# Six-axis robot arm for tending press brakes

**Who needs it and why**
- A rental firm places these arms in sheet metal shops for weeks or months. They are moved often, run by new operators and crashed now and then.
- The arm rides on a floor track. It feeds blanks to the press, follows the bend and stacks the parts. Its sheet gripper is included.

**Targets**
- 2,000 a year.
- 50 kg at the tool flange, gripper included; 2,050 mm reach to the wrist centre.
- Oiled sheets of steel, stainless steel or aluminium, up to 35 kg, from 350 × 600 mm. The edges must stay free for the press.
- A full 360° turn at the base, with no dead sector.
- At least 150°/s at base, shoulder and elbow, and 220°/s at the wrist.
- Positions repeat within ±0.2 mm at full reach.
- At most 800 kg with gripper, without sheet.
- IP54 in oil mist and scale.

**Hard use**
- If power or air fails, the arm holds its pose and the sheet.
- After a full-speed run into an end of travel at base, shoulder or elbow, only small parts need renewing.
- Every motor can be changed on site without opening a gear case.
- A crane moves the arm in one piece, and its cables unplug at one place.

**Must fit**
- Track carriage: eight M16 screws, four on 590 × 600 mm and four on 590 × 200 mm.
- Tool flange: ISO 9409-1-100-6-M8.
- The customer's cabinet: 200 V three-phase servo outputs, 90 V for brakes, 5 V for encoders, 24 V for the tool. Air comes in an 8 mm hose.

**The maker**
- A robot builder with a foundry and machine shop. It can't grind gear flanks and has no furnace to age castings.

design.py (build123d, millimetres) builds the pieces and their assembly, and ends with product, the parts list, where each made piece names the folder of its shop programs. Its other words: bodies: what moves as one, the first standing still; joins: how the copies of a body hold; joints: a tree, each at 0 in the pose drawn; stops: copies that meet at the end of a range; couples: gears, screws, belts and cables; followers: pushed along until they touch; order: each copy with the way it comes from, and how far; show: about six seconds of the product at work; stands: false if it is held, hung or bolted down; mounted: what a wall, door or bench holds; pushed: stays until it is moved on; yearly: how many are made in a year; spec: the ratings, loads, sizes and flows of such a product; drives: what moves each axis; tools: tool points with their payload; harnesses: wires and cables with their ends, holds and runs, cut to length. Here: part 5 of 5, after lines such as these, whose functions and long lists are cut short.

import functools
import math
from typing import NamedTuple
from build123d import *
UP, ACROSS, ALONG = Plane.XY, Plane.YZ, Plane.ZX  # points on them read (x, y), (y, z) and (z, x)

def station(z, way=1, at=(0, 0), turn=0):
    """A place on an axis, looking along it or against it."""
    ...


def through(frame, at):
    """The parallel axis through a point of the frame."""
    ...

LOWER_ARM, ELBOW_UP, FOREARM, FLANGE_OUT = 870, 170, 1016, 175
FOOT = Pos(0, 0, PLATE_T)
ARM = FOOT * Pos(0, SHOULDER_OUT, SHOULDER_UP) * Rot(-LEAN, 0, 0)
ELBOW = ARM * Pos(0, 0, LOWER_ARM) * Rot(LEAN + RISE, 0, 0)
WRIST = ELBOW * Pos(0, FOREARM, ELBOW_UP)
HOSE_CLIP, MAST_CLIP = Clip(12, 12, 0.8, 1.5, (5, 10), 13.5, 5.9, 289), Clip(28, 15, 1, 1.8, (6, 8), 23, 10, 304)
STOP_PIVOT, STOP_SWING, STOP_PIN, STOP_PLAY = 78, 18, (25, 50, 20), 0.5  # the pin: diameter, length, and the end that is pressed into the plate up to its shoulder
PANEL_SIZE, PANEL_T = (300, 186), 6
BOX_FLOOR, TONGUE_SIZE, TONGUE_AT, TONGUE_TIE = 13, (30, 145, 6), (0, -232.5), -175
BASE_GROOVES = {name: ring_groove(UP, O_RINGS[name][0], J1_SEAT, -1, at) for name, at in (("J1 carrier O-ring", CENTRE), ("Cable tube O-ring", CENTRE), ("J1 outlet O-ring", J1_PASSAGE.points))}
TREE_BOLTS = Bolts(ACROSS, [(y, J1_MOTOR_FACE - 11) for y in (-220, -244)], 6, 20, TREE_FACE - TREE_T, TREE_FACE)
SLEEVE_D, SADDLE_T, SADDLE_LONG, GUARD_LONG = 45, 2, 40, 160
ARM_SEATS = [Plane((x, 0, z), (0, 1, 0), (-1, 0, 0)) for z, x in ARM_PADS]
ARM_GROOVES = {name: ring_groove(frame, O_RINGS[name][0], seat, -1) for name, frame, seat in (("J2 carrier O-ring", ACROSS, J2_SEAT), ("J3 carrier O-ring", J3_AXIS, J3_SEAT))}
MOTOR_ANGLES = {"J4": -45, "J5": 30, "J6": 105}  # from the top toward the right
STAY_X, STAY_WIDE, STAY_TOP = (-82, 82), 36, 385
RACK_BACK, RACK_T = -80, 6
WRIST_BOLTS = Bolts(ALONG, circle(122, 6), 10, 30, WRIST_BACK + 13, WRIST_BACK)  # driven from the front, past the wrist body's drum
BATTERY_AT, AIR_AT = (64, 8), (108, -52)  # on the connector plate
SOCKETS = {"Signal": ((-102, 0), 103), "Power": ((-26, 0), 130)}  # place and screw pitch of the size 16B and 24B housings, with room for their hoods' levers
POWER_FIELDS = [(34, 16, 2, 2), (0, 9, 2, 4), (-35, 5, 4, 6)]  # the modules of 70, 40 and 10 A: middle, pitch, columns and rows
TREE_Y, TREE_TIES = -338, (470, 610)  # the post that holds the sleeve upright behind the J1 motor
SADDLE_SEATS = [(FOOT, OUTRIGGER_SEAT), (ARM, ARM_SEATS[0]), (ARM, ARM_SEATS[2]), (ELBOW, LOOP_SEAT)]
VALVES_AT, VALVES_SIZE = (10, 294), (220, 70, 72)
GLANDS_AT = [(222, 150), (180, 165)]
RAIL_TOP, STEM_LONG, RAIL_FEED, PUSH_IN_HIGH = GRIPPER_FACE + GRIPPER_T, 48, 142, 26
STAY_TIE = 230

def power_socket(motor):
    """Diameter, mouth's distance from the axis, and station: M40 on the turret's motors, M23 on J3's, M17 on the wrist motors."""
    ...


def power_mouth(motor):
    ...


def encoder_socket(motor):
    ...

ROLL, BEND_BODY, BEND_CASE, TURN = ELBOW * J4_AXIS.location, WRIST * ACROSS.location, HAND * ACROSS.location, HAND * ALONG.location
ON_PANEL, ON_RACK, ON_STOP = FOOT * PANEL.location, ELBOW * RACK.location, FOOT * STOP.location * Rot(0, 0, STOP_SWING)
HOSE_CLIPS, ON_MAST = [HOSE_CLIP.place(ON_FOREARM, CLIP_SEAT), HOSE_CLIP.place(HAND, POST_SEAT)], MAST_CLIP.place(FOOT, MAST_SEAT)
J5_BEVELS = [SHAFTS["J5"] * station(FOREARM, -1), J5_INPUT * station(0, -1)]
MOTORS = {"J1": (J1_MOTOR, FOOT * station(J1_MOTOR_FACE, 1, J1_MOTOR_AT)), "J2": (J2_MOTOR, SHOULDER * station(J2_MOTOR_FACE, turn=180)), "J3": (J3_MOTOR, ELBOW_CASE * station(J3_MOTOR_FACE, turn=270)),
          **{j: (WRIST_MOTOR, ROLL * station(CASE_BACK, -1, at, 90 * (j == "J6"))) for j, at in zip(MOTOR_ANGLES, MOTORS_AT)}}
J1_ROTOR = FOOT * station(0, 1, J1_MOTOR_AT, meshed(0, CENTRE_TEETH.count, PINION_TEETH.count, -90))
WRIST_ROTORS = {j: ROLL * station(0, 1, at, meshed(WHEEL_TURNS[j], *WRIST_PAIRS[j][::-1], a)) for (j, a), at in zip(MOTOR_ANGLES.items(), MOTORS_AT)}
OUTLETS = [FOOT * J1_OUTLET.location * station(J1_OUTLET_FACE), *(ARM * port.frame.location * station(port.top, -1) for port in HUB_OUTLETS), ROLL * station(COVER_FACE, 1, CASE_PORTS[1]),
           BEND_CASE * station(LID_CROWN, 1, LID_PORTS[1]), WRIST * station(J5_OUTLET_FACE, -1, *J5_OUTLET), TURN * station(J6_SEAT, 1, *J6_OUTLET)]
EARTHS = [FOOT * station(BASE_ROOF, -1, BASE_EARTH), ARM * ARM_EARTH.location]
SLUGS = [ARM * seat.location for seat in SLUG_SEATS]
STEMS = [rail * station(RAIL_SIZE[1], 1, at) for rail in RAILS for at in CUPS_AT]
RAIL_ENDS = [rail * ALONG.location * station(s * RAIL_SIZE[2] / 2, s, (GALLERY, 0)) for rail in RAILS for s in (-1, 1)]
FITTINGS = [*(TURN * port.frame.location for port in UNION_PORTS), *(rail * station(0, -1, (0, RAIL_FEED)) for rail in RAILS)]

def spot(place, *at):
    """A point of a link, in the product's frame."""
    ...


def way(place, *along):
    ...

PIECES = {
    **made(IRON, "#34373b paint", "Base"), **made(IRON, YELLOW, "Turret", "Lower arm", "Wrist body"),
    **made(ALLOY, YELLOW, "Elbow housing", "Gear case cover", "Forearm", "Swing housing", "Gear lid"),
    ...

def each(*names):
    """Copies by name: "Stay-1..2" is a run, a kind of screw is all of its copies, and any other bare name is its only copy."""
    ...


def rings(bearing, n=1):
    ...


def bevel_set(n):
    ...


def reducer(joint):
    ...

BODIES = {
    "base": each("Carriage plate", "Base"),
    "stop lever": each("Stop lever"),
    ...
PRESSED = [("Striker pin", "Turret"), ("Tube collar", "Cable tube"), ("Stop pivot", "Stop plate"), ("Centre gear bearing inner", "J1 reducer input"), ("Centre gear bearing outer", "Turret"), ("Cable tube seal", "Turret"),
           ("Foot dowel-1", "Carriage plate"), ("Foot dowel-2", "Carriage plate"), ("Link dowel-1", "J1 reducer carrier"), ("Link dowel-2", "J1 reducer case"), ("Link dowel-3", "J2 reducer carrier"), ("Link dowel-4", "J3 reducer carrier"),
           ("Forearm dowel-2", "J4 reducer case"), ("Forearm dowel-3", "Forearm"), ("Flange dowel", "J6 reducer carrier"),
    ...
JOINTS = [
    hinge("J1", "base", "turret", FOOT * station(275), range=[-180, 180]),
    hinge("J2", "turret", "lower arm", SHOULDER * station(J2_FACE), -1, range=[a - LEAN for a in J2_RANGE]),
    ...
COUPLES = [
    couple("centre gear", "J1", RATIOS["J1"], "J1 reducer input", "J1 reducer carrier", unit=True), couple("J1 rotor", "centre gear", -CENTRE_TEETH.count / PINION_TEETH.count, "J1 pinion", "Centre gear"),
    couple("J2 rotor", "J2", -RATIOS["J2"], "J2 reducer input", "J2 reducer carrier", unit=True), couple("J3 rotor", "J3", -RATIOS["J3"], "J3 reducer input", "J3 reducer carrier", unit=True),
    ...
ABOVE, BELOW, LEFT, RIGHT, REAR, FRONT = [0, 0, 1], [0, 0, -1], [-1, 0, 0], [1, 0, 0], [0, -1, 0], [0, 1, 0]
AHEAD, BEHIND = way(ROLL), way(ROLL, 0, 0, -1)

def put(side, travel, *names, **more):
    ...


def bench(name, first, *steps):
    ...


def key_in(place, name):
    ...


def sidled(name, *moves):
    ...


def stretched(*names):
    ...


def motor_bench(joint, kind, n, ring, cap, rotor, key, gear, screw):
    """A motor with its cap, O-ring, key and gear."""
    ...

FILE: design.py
def cartridge_bench(n, sleeve, shaft, *more):
    """A pinion shaft in its two bearings, with its bevel."""
    return bench(sleeve, [sleeve], *more, put(LEFT, 20, *rings("Shaft bearing", 2 * n - 1)), put(RIGHT, 50, f"Bearing spacer-{n}"), put(RIGHT, 20, *rings("Shaft bearing", 2 * n)),
                 put(RIGHT, 80, shaft), *(put(LEFT, 30, name) for name in bevel_set(n + 1)))


# The base stands on an open assembly stand until it is wired, and is then set on the carriage plate
ORDER = [
    {"put": each("Base")}, bench("stop", ["Stop plate"], put(REAR, 30, "Stop pivot"), put(REAR, 50, "Stop lever")), put(FRONT, 60, "@stop"), put(FRONT, 40, "Stop screw"),
    put(ABOVE, 40, "Base plug-1..4"), put(FRONT, 20, "Base plug-5..8"),
    put(way(OUTLETS[0]), 20, "Grease plug-1"), sidled("Harness tongue", (ABOVE, 40), (REAR, 260)), put(BELOW, 20, "Tongue screw"), put(BELOW, 220, "Earth stud-1"),
    put(ABOVE, 50, *BASE_GROOVES), put(ABOVE, 80, "Cable tube"), put(ABOVE, 40, "Cable tube screw"),
    bench("centre gear", ["J1 reducer input"], put(ABOVE, 60, "Centre gear"), put(ABOVE, 40, "Centre gear screw"), put(ABOVE, 30, *rings("Centre gear bearing"))),  # the loose input stands on the press's table
    bench("J1 reducer", reducer("J1")[:2], put(BELOW, 20, "Link dowel-1"), put(ABOVE, 50, "Link dowel-2"), stretched("J1 O-ring"), put(ABOVE, 60, "@centre gear")),
    bench("turret", ["Turret"], put(BELOW, 90, "Cable tube seal"), put(BELOW, 70, "Striker pin"), put(ABOVE, 20, "Grease nipple-1"), put(RIGHT, 20, "Grease nipple-2"),
          put(BELOW, 140, "@J1 reducer"), put(BELOW, 120, "J1 case screw")),
    put(ABOVE, 220, "@turret"), put(BELOW, 260, "J1 carrier screw"), put(RIGHT, 30, "Harness mast"), put(RIGHT, 120, "Mast screw"), put(LEFT, 20, "Sleeve post"), put(LEFT, 30, "Sleeve post screw"),
    motor_bench("J1", "J1", 1, "Main motor O-ring-1", "Large encoder cap-1", J1_ROTOR, "Main motor key-1", "J1 pinion", "J1 pinion screw"), put(ABOVE, 180, "@J1 motor"), put(ABOVE, 50, "J1 motor screw"),
    bench("J2 reducer", reducer("J2")[:2], put(LEFT, 20, "Link dowel-3"), stretched("J2 O-ring")), put(LEFT, 100, "@J2 reducer"), put(LEFT, 120, "J2 case screw"), put(LEFT, 40, "Outrigger"), put(LEFT, 180, "Outrigger screw"),
    bench("lower arm", ["Lower arm"], put(RIGHT, 50, *ARM_GROOVES), put(LEFT, 20, "Earth stud-2", "Grease plug-2..3"), put(way(SLUGS[0]), 30, "J2 stop slug-1", "J3 stop slug-1"), put(way(SLUGS[1]), 30, "J2 stop slug-2", "J3 stop slug-2"),
          *(put(way(place), 60, f"Slug screw-{n}") for n, place in enumerate(SLUGS, 1))),
    put(LEFT, 100, "@lower arm"), put(LEFT, 100, "J2 carrier screw"),
    motor_bench("J2", "J2", 1, "Main motor O-ring-2", "Large encoder cap-2", MOTORS["J2"][1], "Main motor key-2", "J2 reducer input", "J2 input screw"), put(RIGHT, 170, "@J2 motor"), put(RIGHT, 50, "J2 motor screw"),
    bench("J3 reducer", reducer("J3")[:2], put(LEFT, 20, "Link dowel-4"), stretched("J3 O-ring")),
    bench("elbow", ["Elbow housing"], put(LEFT, 90, "@J3 reducer"), put(LEFT, 50, "J3 case screw"), put(AHEAD, 20, "Cover dowel-1..2"), put(RIGHT, 20, "Grease nipple-3"),
          put(AHEAD, 90, *rings("Shaft bearing", 5)), put(AHEAD, 90, "Tail bearing screw-1..2"), put(LEFT, 30, "Loop bracket"), put(LEFT, 30, "Loop bracket screw")),
    put(RIGHT, 80, "@elbow"), put(LEFT, 100, "J3 carrier screw"),
    motor_bench("J3", "J3", 1, "J3 motor O-ring", "Small encoder cap-1", MOTORS["J3"][1], "J3 motor key", "J3 reducer input", "J3 input screw"), put(RIGHT, 150, "@J3 motor"), put(RIGHT, 40, "J3 motor screw"),
    bench("quill", ["J5 bevel quill"], put(AHEAD, 30, "Quill bevel gear"), put(way(J5_BEVELS[0], 1, 0, 0), 20, "Quill pin"), put(BEHIND, 80, "Quill shim"), put(BEHIND, 80, *rings("Neck bearing")),
          put(BEHIND, 60, "Quill nut"), key_in(J5_BEVELS[0], "Quill set screw"), put(AHEAD, 30, *rings("Quill bearing", 1)), put(BEHIND, 100, "Bearing spacer-3"),
          put(BEHIND, 80, *rings("Quill bearing", 2)), put(BEHIND, 130, "J6 bevel shaft"), *(put(AHEAD, 30, name) for name in bevel_set(1))),
    bench("wrist body", ["Wrist body"], put(BEHIND, 160, "@quill"), put(BEHIND, 90, "Neck sleeve"), put(BEHIND, 30, "Neck sleeve screw"), put(BEHIND, 20, "Nose O-ring"), put(RIGHT, 20, "Trunnion O-ring"), put(LEFT, 20, "J5 carrier O-ring"),
          put(way(OUTLETS[5]), 20, "Grease plug-6")),
    cartridge_bench(1, "Trunnion", "Cross gear", put(LEFT, 50, *rings("Trunnion bearing"))), cartridge_bench(2, "Cartridge", "Upper gear"),
    bench("J5 reducer", reducer("J5"), stretched("J5 O-ring", "J5 cover O-ring"), put(RIGHT, 40, "J5 shim"), put(RIGHT, 40, "J5 bevel gear"), put(RIGHT, 30, "Shaft end screw-6")),
    bench("J6 reducer", reducer("J6"), stretched("J6 O-ring"), *(put(ABOVE, 30, name) for name in bevel_set(4)), put(BELOW, 20, "Grease plug-7", "Flange dowel")),
    bench("swing housing", ["Swing housing"], put(RIGHT, 40, "Trunnion seal"), put(RIGHT, 20, "Lid dowel-1..2"), put(LEFT, 20, "Grease nipple-7")),
    bench("idler", ["Idler gear"], put(RIGHT, 20, *rings("Idler needle bearing")), put(LEFT, 40, "Idler pin"), put(RIGHT, 40, "Gear lid"), put(RIGHT, 20, "Grease nipple-5", "Grease plug-5")),
    bench("J4 reducer", reducer("J4"), put(AHEAD, 20, "Forearm dowel-2"), put(BEHIND, 20, "Forearm dowel-1"), stretched("J4 O-ring")),  # the anvil stands behind the case's flange
    bench("forearm", ["Gear case cover"], put(AHEAD, 20, "J4 carrier O-ring"), put(AHEAD, 20, "Grease nipple-4", "Grease plug-4"), put(AHEAD, 70, "@J4 reducer"), put(BEHIND, 50, "J4 carrier screw"),
          put(BEHIND, 30, "J4 wheel"), put(BEHIND, 20, "J4 wheel circlip"), put(BEHIND, 40, *rings("Tube bearing")), put(BEHIND, 30, "Tube circlip"), put(AHEAD, 160, "Middle tube"),
          put(BEHIND, 50, "J5 wheel"), put(BEHIND, 20, "J5 wheel circlip"), put(AHEAD, 580, "Forearm"), put(AHEAD, 40, "Forearm screw", "Forearm dowel-3"),
          put(AHEAD, 80, "@wrist body"), *(sidled(f"Wrist screw-{n}", (AHEAD, 35), (way(ROLL, *p, 0), 120)) for n, p in enumerate(WRIST_BOLTS.points, 1)),
          put(BELOW, 180, "@swing housing"), put(RIGHT, 80, "@Trunnion"), put(RIGHT, 50, "Trunnion screw"),
          put(LEFT, 70, "@J5 reducer"), put(LEFT, 90, "J5 carrier screw"), put(LEFT, 40, "J5 cover"), put(LEFT, 50, "J5 case screw", "Grease nipple-6"), put(RIGHT, 80, "@Cartridge"), put(RIGHT, 30, "Cartridge screw"),
          put(RIGHT, 40, "@idler"), put(RIGHT, 30, "Lid screw"),
          put(BELOW, 60, "@J6 reducer"), put(BELOW, 40, "J6 case screw"), put(BELOW, 20, "Tool flange"), put(BELOW, 30, "Flange screw", "Tool dowel"), put(BEHIND, 760, "Inner shaft"), put(BEHIND, 40, "J6 wheel")),
    put(AHEAD, 110, "@forearm"), *(put(AHEAD, 50, screw) for screw in each("Cover screw")),  # the cover and the gear lid go on with flange sealant
    put(BEHIND, 50, "Shaft end screw-1"), put(BEHIND, 20, "Tail plug"),
    *(step for n, j in enumerate(MOTOR_ANGLES, 1) for step in (
        motor_bench(j, "Wrist", n, f"Wrist motor O-ring-{n}", f"Small encoder cap-{n + 1}", WRIST_ROTORS[j], f"Wrist motor key-{n}", f"{j} pinion", f"Pinion end screw-{n}"),
        put(BEHIND, 100, f"@{j} motor"), put(BEHIND, 30, f"Wrist motor screw-{4 * n - 3}..{4 * n}"))),
    bench("equipment", ["Equipment plate"], put(AHEAD, 20, "Cable gland-1..2"), put(BEHIND, 20, "Standoff-5..8"), put(BEHIND, 20, "Tool board"), put(BEHIND, 20, "Board screw-5..8"),
          put(BEHIND, 20, "Valve island"), put(BEHIND, 20, "Valve island screw")),
    put(RIGHT, 40, "@equipment"), put(RIGHT, 25, "Equipment plate screw"), put(way(ELBOW), 100, "Stay-1..2"), put(AHEAD, 30, "Stay screw"), put(BEHIND, 20, "Stay end screw"),
    bench("connector plate", ["Connector plate"], *(put(REAR, 30, f"{use} socket housing", f"{use} socket insert") for use in SOCKETS), put(REAR, 20, "Socket screw"), put(REAR, 20, "Battery box"), put(REAR, 20, "Battery box screw"),
          put(REAR, 40, "Air inlet"), put(FRONT, 30, "Air inlet nut"), put(FRONT, 20, "Standoff-1..4"), put(FRONT, 20, "Encoder board"), put(FRONT, 20, "Board screw-1..4"), put(FRONT, 30, "Connector gasket")),
    put(REAR, 60, "@connector plate"), put(REAR, 30, "Connector plate screw"), put(BELOW, 220, "Earth nut-1", "Tube collar"), put(LEFT, 20, "Earth nut-2"),
    bench("carriage plate", ["Carriage plate"], put(ABOVE, 30, "Foot dowel-1..2")), put(BELOW, 100, "@carriage plate"),
    *(sidled(f"Foot {part}-{pair}", (ABOVE, 75), (side, 300)) for part in ("washer", "screw") for pair, side in (("1", RIGHT), ("2..3", LEFT), ("4", RIGHT))),
    put(LEFT, 30, "Hose post"), put(LEFT, 30, "Hose post screw"), put(BELOW, 20, "Hose clip band-2", "Hose clip liner-2"), put(BELOW, 30, "Hose clip screw-2"),
    bench("rotary union", ["Rotary union hub", "Rotary union ring"], put(BELOW, 20, "Tool dowel-2"), *(put(way(place), 20, f"Push-in fitting-{n}") for n, place in enumerate(FITTINGS[:3], 1))),
    put(BELOW, 40, "@rotary union"), put(BELOW, 30, "Gripper body"), put(BELOW, 170, "Tool screw"),
    bench("gripper", ["Gripper plate"], put(BELOW, 20, "Vacuum rail-1..2"), put(ABOVE, 30, "Rail screw"), put(ABOVE, 20, "Push-in fitting-4..5"), *(put(way(place), 20, f"Rail plug-{n}") for n, place in enumerate(RAIL_ENDS, 1))),
    put(BELOW, 130, "@gripper"), put(BELOW, 40, "Gripper screw"), put(BELOW, 20, "Cup stem-1..8"), *(put(BELOW, 20, f"Cup fitting-{n}", f"Suction cup-{n}") for n in range(1, len(STEMS) + 1)),
    put(LEFT, 20, "Hose clip band", "Hose clip liner"), put(LEFT, 30, "Hose clip screw-1"), put(RIGHT, 30, "Mast clip band", "Mast clip liner"), put(RIGHT, 30, "Mast clip screw"),
    *(put(way(link * seat.location), 30, name) for n, (link, seat) in enumerate(SADDLE_SEATS, 1) for name in (f"Saddle-{n}", f"Saddle screw-{2 * n - 1}..{2 * n}")),
    put(LEFT, 60, "Harness guard"), put(LEFT, 20, "Guard screw"), put(BEHIND, 40, "Valve box gasket"), put(BEHIND, 60, "Valve box"), put(BEHIND, 20, "Valve box screw"),
]


# ---------------------------------------------------------------- Wiring
AXES = list(MOTORS)
CONTROLLER_PINS = ["5V_IN", *(f"{j}_A" for j in AXES), "SCREEN", "GND", *(f"{j}_B" for j in AXES), "CELL_SENSE"]
HEADER_WAYS = dict(zip(AXES, range(7, 13)))  # each encoder's plug has a width of its own, so that no two can change places
TOOL_PINS = ["+24V", "0V", "SUCK", "BLOW", "HELD", "SCREEN"]
VALVE_PINS = ["VALVE_24V", "SUCK", "0V", "HELD", "BLOW"]  # M12 A-coded: supply on 1 and 3, the unit's output on 4
# The power socket's three modules: amps and mm2 of their contacts, and the axes whose phases and earth they carry; the brakes' pairs follow in the last
MODULES = {"power 70": (70, 16, ["J2"]), "power 40": (40, 10, ["J1", "J3"]), "power 10": (10, 2.5, ["J4", "J5", "J6"])}


def encoder_pins(axis):
    return ["+5V", "GND", f"{axis}_A", f"{axis}_B", "VBAT", "GND", "SCREEN"]


def end(on, by, place, *at, **more):
    return {"on": each(on)[0], "by": by, "at": spot(place, *at), "out": way(place), **more}


def socket_end(use, pins, middle=0, **contacts):
    place = ON_PANEL * Pos(0, middle) * station(-6, -1, SOCKETS[use][0])
    return end(f"{use} socket housing", f"heavy-duty {pins}", place, drawn=f"{use} socket insert-1", keyed="by its size", fitted_in_place=True, **contacts)


def motor_ends(axis, motor, place):
    """Power and encoder plugs; those of the wrist motors and the turret's are angled."""
    name, n = (axis, 1) if axis not in MOTOR_ANGLES else ("Wrist", AXES.index(axis) - 2)
    d, out, at = encoder_socket(motor)
    return {f"{axis} {use}": end(f"{name} motor {part}-{n}", plug, place * mouth.location, keyed="by the coding of its insert", **({"exit": PLUG_EXITS[axis][use == "encoder"]} if axis in PLUG_EXITS else {}))
            for use, part, plug, mouth in (("power", "stator", f"M{power_socket(motor)[0]} 6", power_mouth(motor)), ("encoder", "encoder", f"M{d} 8", through(ACROSS, (0, at)).offset(out)))}


def hold(place, at, along, **by):
    return {"at": spot(place, *at), "along": way(place, *along), **by}


def in_gland(n):
    return hold(ON_RACK, (*GLANDS_AT[n - 1], -RACK_T - 8), (0, 0, 1), by=f"Cable gland-{n}")


def in_fitting(n):
    return end(f"Push-in fitting-{n}", "fitting", FITTINGS[n - 1], 0, 0, PUSH_IN_HIGH)


def led(place, *points):
    return [spot(place, *p) for p in points]


def cable(kind, start, finish, nets, colours, amps, first=1, **more):
    return {"kind": kind, "from": start, "to": finish, "cores": [[net, str(first + k), str(k + 1), colour, a] for k, (net, colour, a) in enumerate(zip(nets, colours, amps))], **more}


def motor_wires(axis):
    """Three phases, the earth and the brake's pair."""
    mm2, amps = POWER[axis]
    module, first = next((name, 4 * axes.index(axis) + 1) for name, (_, _, axes) in MODULES.items() if axis in axes)
    cores = [*((net, f"{module}.{pin}", mm2, amps * (net != "PE")) for pin, net in enumerate([*(f"{axis}_{phase}" for phase in "UVW"), "PE"], first)),
             *((f"{axis}_BRAKE{pole}", f"power 10.{pin}", 0.5, 0.4) for pin, pole in enumerate("+-", 13 + 2 * AXES.index(axis)))]
    return [[net, contact, f"{axis} power.{pin}", f"{size} mm2 {colour} PTFE 600 V", load] for pin, ((net, contact, size, load), colour) in enumerate(zip(cores, PHASES), 1)]


PLUG_EXITS = {"J1": (ABOVE, FRONT), "J2": (RIGHT, ABOVE), "J4": (AHEAD, AHEAD), "J5": (RIGHT, RIGHT), "J6": (way(ELBOW), way(ELBOW))}  # power, encoder
POWER = {"J1": (10, 27), "J2": (10, 37), "J3": (4, 17), "J4": (0.75, 5), "J5": (0.75, 5), "J6": (0.75, 5)}  # mm2, and amps at rated torque (0.82 N m/A)
PHASES, PAIRS = ["brown", "black", "grey", "green-yellow", "white", "blue"], ["brown", "white", "green", "yellow", "pink", "grey", "bare"]
ENDS = {
    "signal": socket_end("Signal", 40, amps=10),
    **{name: socket_end("Power", columns * rows + 2 * (amps == 70), middle, amps=amps, mm2=mm2) for (name, (amps, mm2, _)), (middle, _, columns, rows) in zip(MODULES.items(), POWER_FIELDS)},
    **{f"{axis} header": {"board": "Encoder board-1", "ref": axis} for axis in AXES},
    "controller header": {"board": "Encoder board-1", "ref": "J7"}, "tool header": {"board": "Tool board-1", "ref": "J1", "fitted_in_place": True},
    **{name: end(f"Earth stud-{n}", "ring M6", place * station(4), out=out, row=way(place)) for n, (name, place, out) in enumerate(zip(("base earth", "arm earth"), EARTHS, (REAR, way(ARM, 0, 0, -1))), 1)},
    "air inlet": end("Air inlet", "fitting", ON_PANEL * station(PANEL_T - 22, -1, AIR_AT)),
    "air outlet": end("Valve island", "fitting", ON_RACK, VALVES_AT[0] - 20, VALVES_AT[1] - VALVES_SIZE[1] / 2, 22, out=way(ELBOW, 0, 0, -1)),
    **{name: plug for axis, (motor, place) in MOTORS.items() for name, plug in motor_ends(axis, motor, place).items()},
}
HOLDS = {
    "power": hold(FOOT, (SOCKETS["Power"][0][0], -300, 112), (0, 1, 0)), "fan": hold(FOOT, (70, -280, 95), (0.1, 1, -0.2)), "tongue": hold(FOOT, (0, TONGUE_TIE, 34), (0, 1, 0), tie="Harness tongue-1"),
    "mast": hold(ON_MAST, (0, 0, MAST_CLIP.up), (0, 1, 0), by="Mast clip liner-1", after="Mast clip screw-1"), "sleeve start": hold(FOOT, (-85, -95, 745), (-0.65, -0.75, 0.15)),
    "turret branch": hold(FOOT, (75, -50, 735), (1, 0, -0.15)),
    **{f"post {n}": hold(FOOT, (TREE_BOLTS.seat - SLEEVE_D / 2, TREE_Y, z), (0, 0, 1), tie="Sleeve post-1") for n, z in enumerate(TREE_TIES, 1)},
    **{f"saddle {n}": hold(link * seat.location, (0, 0, SLEEVE_D / 2), (0, 1, 0), by=f"Saddle-{n}", after=f"Saddle screw-{2 * n}") for n, (link, seat) in enumerate(SADDLE_SEATS, 1)},
    "guard": hold(ARM * ARM_SEATS[1].location, (0, 0, SLEEVE_D / 2), (0, 1, 0), by="Harness guard-1", after="Guard screw-1"),
    **{f"stay {n}": hold(ELBOW, (x, STAY_TIE, STAY_TOP - 15 + 2 * n), (1, 0, 0), tie=f"Stay-{n}") for n, x in enumerate(STAY_X, 1)},
    "sleeve end": hold(ELBOW, (-198, 250, 272), (0.45, 0.25, 0.85)), "elbow branch": hold(ELBOW, (230, 150, 200), (0, -0.3, -1)), "gland": in_gland(1),
}
BRANCHES = {"J1": ("turret branch", 120, 145), "J2": ("turret branch", 220, 240), "J3": ("elbow branch", 580, 600), "J4": ("stay 1", 160, 235), "J5": ("stay 2", 205, 285), "J6": ("stay 2", 320, 365)}
CONDUIT, SLEEVE = "grey conduit 34", "grey sleeve 45"  # where the harness lies still, and in the loops round J2 and J3
# The runs in the base let the connector plate come 70 mm off for service
RUNS = [
    *([module, length, "power"] for module, length in zip(MODULES, (90, 80, 95))),
    {"via": ["power", 230, *led(FOOT, (-60, -250, 100)), "tongue"], "cover": "braid"}, ["signal", 330, *led(FOOT, (-115, -270, 90)), "tongue"], ["air inlet", 310, *led(FOOT, (115, -280, 50)), "tongue"], {"via": ["fan", 210, "tongue"], "cover": "braid"},
    ["power 70", 320, *led(FOOT, (-80, -280, 160)), "base earth"], ["saddle 2", 125, "arm earth"],
    *([f"{axis} header", 84 if axis in ("J3", "J4") else 90, "fan"] for axis in AXES), ["signal", 265, *led(FOOT, (-30, -290, 170)), "controller header"],
    {"via": ["tongue", 760, *led(FOOT, (0, -40, 70), (0, 0, 200), (0, -5, 420)), "mast"], "cover": "braid"},  # 490 mm of it stand along J1 and twist 370 degrees a metre; its thickest core bears 400
    {"via": ["mast", 150, "sleeve start"], "cover": "grey braid"}, {"via": ["mast", 130, "turret branch"], "cover": "braid"},
    {"via": ["sleeve start", 360, *led(FOOT, (-122, -230, 735)), "post 2", 141, "post 1", 540, *led(FOOT, (-170, -275, 385)), "saddle 1"], "cover": CONDUIT},
    {"via": ["saddle 1", 560, *led(FOOT, (-425, 185, 550)), "saddle 2"], "cover": SLEEVE}, {"via": ["saddle 2", 226, "guard", 242, "saddle 3"], "cover": CONDUIT},
    {"via": ["saddle 3", 500, *led(ELBOW, (-375, 20, 20)), "saddle 4"], "cover": SLEEVE},
    {"via": ["saddle 4", 146, "sleeve end"], "cover": CONDUIT}, {"via": ["sleeve end", 170, "stay 1", 165, "stay 2", 270, "elbow branch"], "cover": "braid"},
    *({"via": [start, length, f"{axis} power"], "cover": "sleeve"} for axis, (start, length, _) in BRANCHES.items()),
    *([start, length, f"{axis} encoder"] for axis, (start, _, length) in BRANCHES.items()),
    ["stay 2", 470, "gland", 185, "tool header"], ["stay 1", 690, *led(ELBOW, (0, 170, 410), (-90, 50, 410), (-140, -50, 325), (-105, -115, 225)), "air outlet"],
]
# Supply rails, from the controller's cabinet through the two sockets on the connector plate:
#   200 V three-phase from six servo amplifiers, on single PTFE cores: J1 27 A (80 A peak) on 10 mm2 and 40 A contacts, J2 37 A (92 A peak) on 10 mm2 and 70 A contacts,
#     J3 17 A (46 A peak) on 4 mm2 and 40 A contacts, J4 to J6 5 A (15 A peak) on 0.75 mm2 and 10 A contacts; the peaks last under half a second
#   90 V DC from the brake outputs, 0.4 A a brake, on a pair beside each motor's phases; the brakes close without current
#   5 V, 1 A for the encoders through the encoder board; each encoder has its own screened cable of twisted pairs to that board,
#     where the screens are earthed through the standoffs and go on with the screen of the cable to the signal socket
#   6 V from the cells alone to the encoders' battery pins; the controller reads half of it on a core of its own, and warns of flat or missing cells while it is still on
#   24 V, 0.2 A through the tool board to the valve island: two outputs (suck, blow) and one input (the vacuum switch);
#     suction stays on without current until blow resets it, and the non-return valve keeps the vacuum if the air fails
# The breaker and the stop buttons are at the cabinet, and cut the amplifiers and the brake supply there; each amplifier trips on overload, or on the thermistor that its encoder reports.
# The power socket's two leading earth contacts, numbered on from its 70 A module, bond its plate, and by 10 mm2 the bare seats of the studs on base and lower arm; each motor's earth core bonds the link that carries it.
HARNESSES = [
    {"name": "Arm", "after": "Stay end screw-1", "ends": ENDS, "holds": HOLDS, "runs": RUNS,
     "wires": [*(wire for axis in AXES for wire in motor_wires(axis)), *(["PE", f"power 70.{pin}", f"{stud}.1", "10 mm2 green-yellow PTFE 600 V"] for pin, stud in ((5, "base earth"), (6, "arm earth")))],
     "cables": [*(cable("3x2x0.25 screened twisted-pair torsion robot cable", f"{axis} header", f"{axis} encoder", encoder_pins(axis), PAIRS, [0.15, 0.15, 0.05, 0.05, 0.01, 0.01, 0], d=5) for axis in AXES),
                cable("8x2x0.25 screened twisted-pair cable", "signal", "controller header", CONTROLLER_PINS, [*PAIRS[2:6], "brown", "red", "blue", "bare", *["white"] * 7, "violet"], [1, *[0.05] * 6, 0, 1, *[0.05] * 6, 0.01]),
                cable("5x0.25 screened torsion robot cable", "signal", "tool header", TOOL_PINS, [*PAIRS[:5], "bare"], [0.2, 0.3, 0.05, 0.05, 0.01, 0], 17),
                {"kind": "blue PU hose", "d": 8, "from": "air inlet", "to": "air outlet"}]},
    {"name": "Cells", "after": "Board screw-1", "runs": [["cells", 110, "header"]],
     "ends": {"cells": end("Battery box", "lead", ON_PANEL * station(-1, -1, (BATTERY_AT[0], -22))), "header": {"board": "Encoder board-1", "ref": "J8"}},
     "wires": [["CELLS", "cells.1", "header.1", "AWG24 red", 0.01], ["GND", "cells.2", "header.2", "AWG24 black", 0.01]]},
    {"name": "Valves", "after": "Valve island screw-1", "holds": {"gland": in_gland(2)}, "runs": [["island", 630, *led(ELBOW, (280, -80, 335), (360, -40, 265), (300, 10, 190)), "gland", 175, "header"]],
     "ends": {"header": {"board": "Tool board-1", "ref": "J2", "fitted_in_place": True}, "island": end("Valve island", "M12 5", ON_RACK, VALVES_AT[0] + 50, VALVES_AT[1] + VALVES_SIZE[1] / 2, 22, out=way(ELBOW), exit=RIGHT)},
     "cables": [cable("5x0.25 blue sensor cable", "header", "island", VALVE_PINS, ["brown", "white", "blue", "black", "grey"], [0.03, 0.05, 0.13, 0.01, 0.05])]},
    {"name": "Ejector air", "runs": [["valve", 690, *led(ELBOW, (130, -125, 385), (270, -125, 335), (300, -125, 260), (190, -125, 218)), "ejector"]],
     "ends": {name: end("Valve island", "fitting", ON_RACK, VALVES_AT[0] + x, VALVES_AT[1] + s * VALVES_SIZE[1] / 2, 22, out=way(ELBOW, 0, 0, s)) for name, x, s in (("valve", 10, 1), ("ejector", 80, -1))},
     "cables": [{"kind": "blue PU hose", "d": 8, "from": "valve", "to": "ejector"}]},
    {"name": "Vacuum", "runs": [["island", 445, *led(ELBOW, (-82, -20, 425)), "stay", 940, *led(ELBOW, (-220, 500, 280)), "clip 1", 640, *led(WRIST, (-170, -110, 20), (-270, -70, -90)), "clip 2", 49, "union"]],
     "ends": {"island": end("Valve island", "fitting", ON_RACK, STAY_X[0] + 10, VALVES_AT[1] + VALVES_SIZE[1] / 2, 20, out=way(ELBOW)), "union": in_fitting(1)},
     "holds": {"stay": hold(ELBOW, (STAY_X[0], 270, STAY_TOP + 9), (0, 1, 0), tie="Stay-1"),
               **{f"clip {n}": hold(place, (0, 0, HOSE_CLIP.up), (0, 1, 0), by=f"Hose clip liner-{n}") for n, place in enumerate(HOSE_CLIPS, 1)}},
     "cables": [{"kind": "black PU vacuum hose", "d": 12, "from": "island", "to": "union"}]},
    *({"name": f"Rail hose {n}", "ends": {"union": in_fitting(n + 1), "rail": in_fitting(n + 3)}, "runs": [["union", 124, "rail"]],
       "cables": [{"kind": "black PU vacuum hose", "d": 12, "from": "union", "to": "rail"}]} for n in (1, 2)),
]


def drive(joint, kind, n, rated, peak, speed, **more):
    return {"joint": joint, "by": [f"{kind} motor stator-{n}", f"{kind} motor rotor-{n}"], "rated": rated, "peak": peak, "speed": speed, "brake": True, **more}


product = {
    "name": "Six-axis press brake tending arm",
    "yearly": 2000,
    "pieces": PIECES,
    "bodies": BODIES,
    "joins": [[*each(a, b), "press"] for a, b in PRESSED],
    "joints": JOINTS,
    "stops": [{"joint": "stop lever", "at": at, "between": each("Stop lever", "Base")} for at in (-2 * STOP_SWING, 0)],
    "couples": COUPLES,
    "followers": [{"joint": "stop lever", "between": each("Stop lever", "Striker pin"), "pushed": True}],
    # Rated: the motor's torque through its gearing at 80%, in the wrist at about 75%; peak: the amplifier's current limit. The J6 motor turns with J4 as well as with J5
    "drives": [drive("J1", "J1", 1, 1970, 5900, 175), drive("J2", "J2", 1, 3090, 7800, 175), drive("J3", "J3", 1, 1440, 3900, 175),
               drive("J4", "Wrist", 1, 260, 780, 250), drive("J5", "Wrist", 2, 260, 780, 250, **{"with": "J4"}), drive("J6", "Wrist", 3, 195, 585, 355, **{"with": "J5"})],
    "tools": [{"on": "Tool flange-1", "at": spot(TURN, 0, 0, FLANGE_OUT), "payload_kg": 50}],
    "harnesses": HARNESSES,
    "order": ORDER,
    "show": [{"move": {"J2": 10, "J3": 14, "J5": -12}, "seconds": 1}, {"move": {"J2": -22, "J3": -16, "J5": 60, "J4": 90}, "seconds": 1},
             {"move": {"J1": -120, "J4": 0, "J5": 25, "J3": -40, "J6": 180}, "seconds": 1.5}, {"move": {"J2": 28, "J3": -22, "J5": 50}, "seconds": 1},
             {"move": {"J1": 60, "J2": -10, "J3": -20, "J5": 10, "J6": -180}, "seconds": 1.8}, {"move": {"J1": 0, "J2": 0, "J3": 0, "J5": 0, "J6": 0}, "seconds": 1.2}],
    "stands": False,
    "mounted": ["Carriage plate-1"],
    "spec": {"grams": 560000 + 81000 + 9000 + 9000,  # the arm, and estimates for carriage plate, elbow equipment and gripper
             "volts": 200, "ip": 54,
             "flows": [{"of": "air", "bar": 0.7, "in": spot(STEMS[0], 0, 0, STEM_LONG + 14), "out": spot(FITTINGS[3], 0, 0, 20), "bore": 5}]},  # a vacuum, 0.7 bar below the air
}
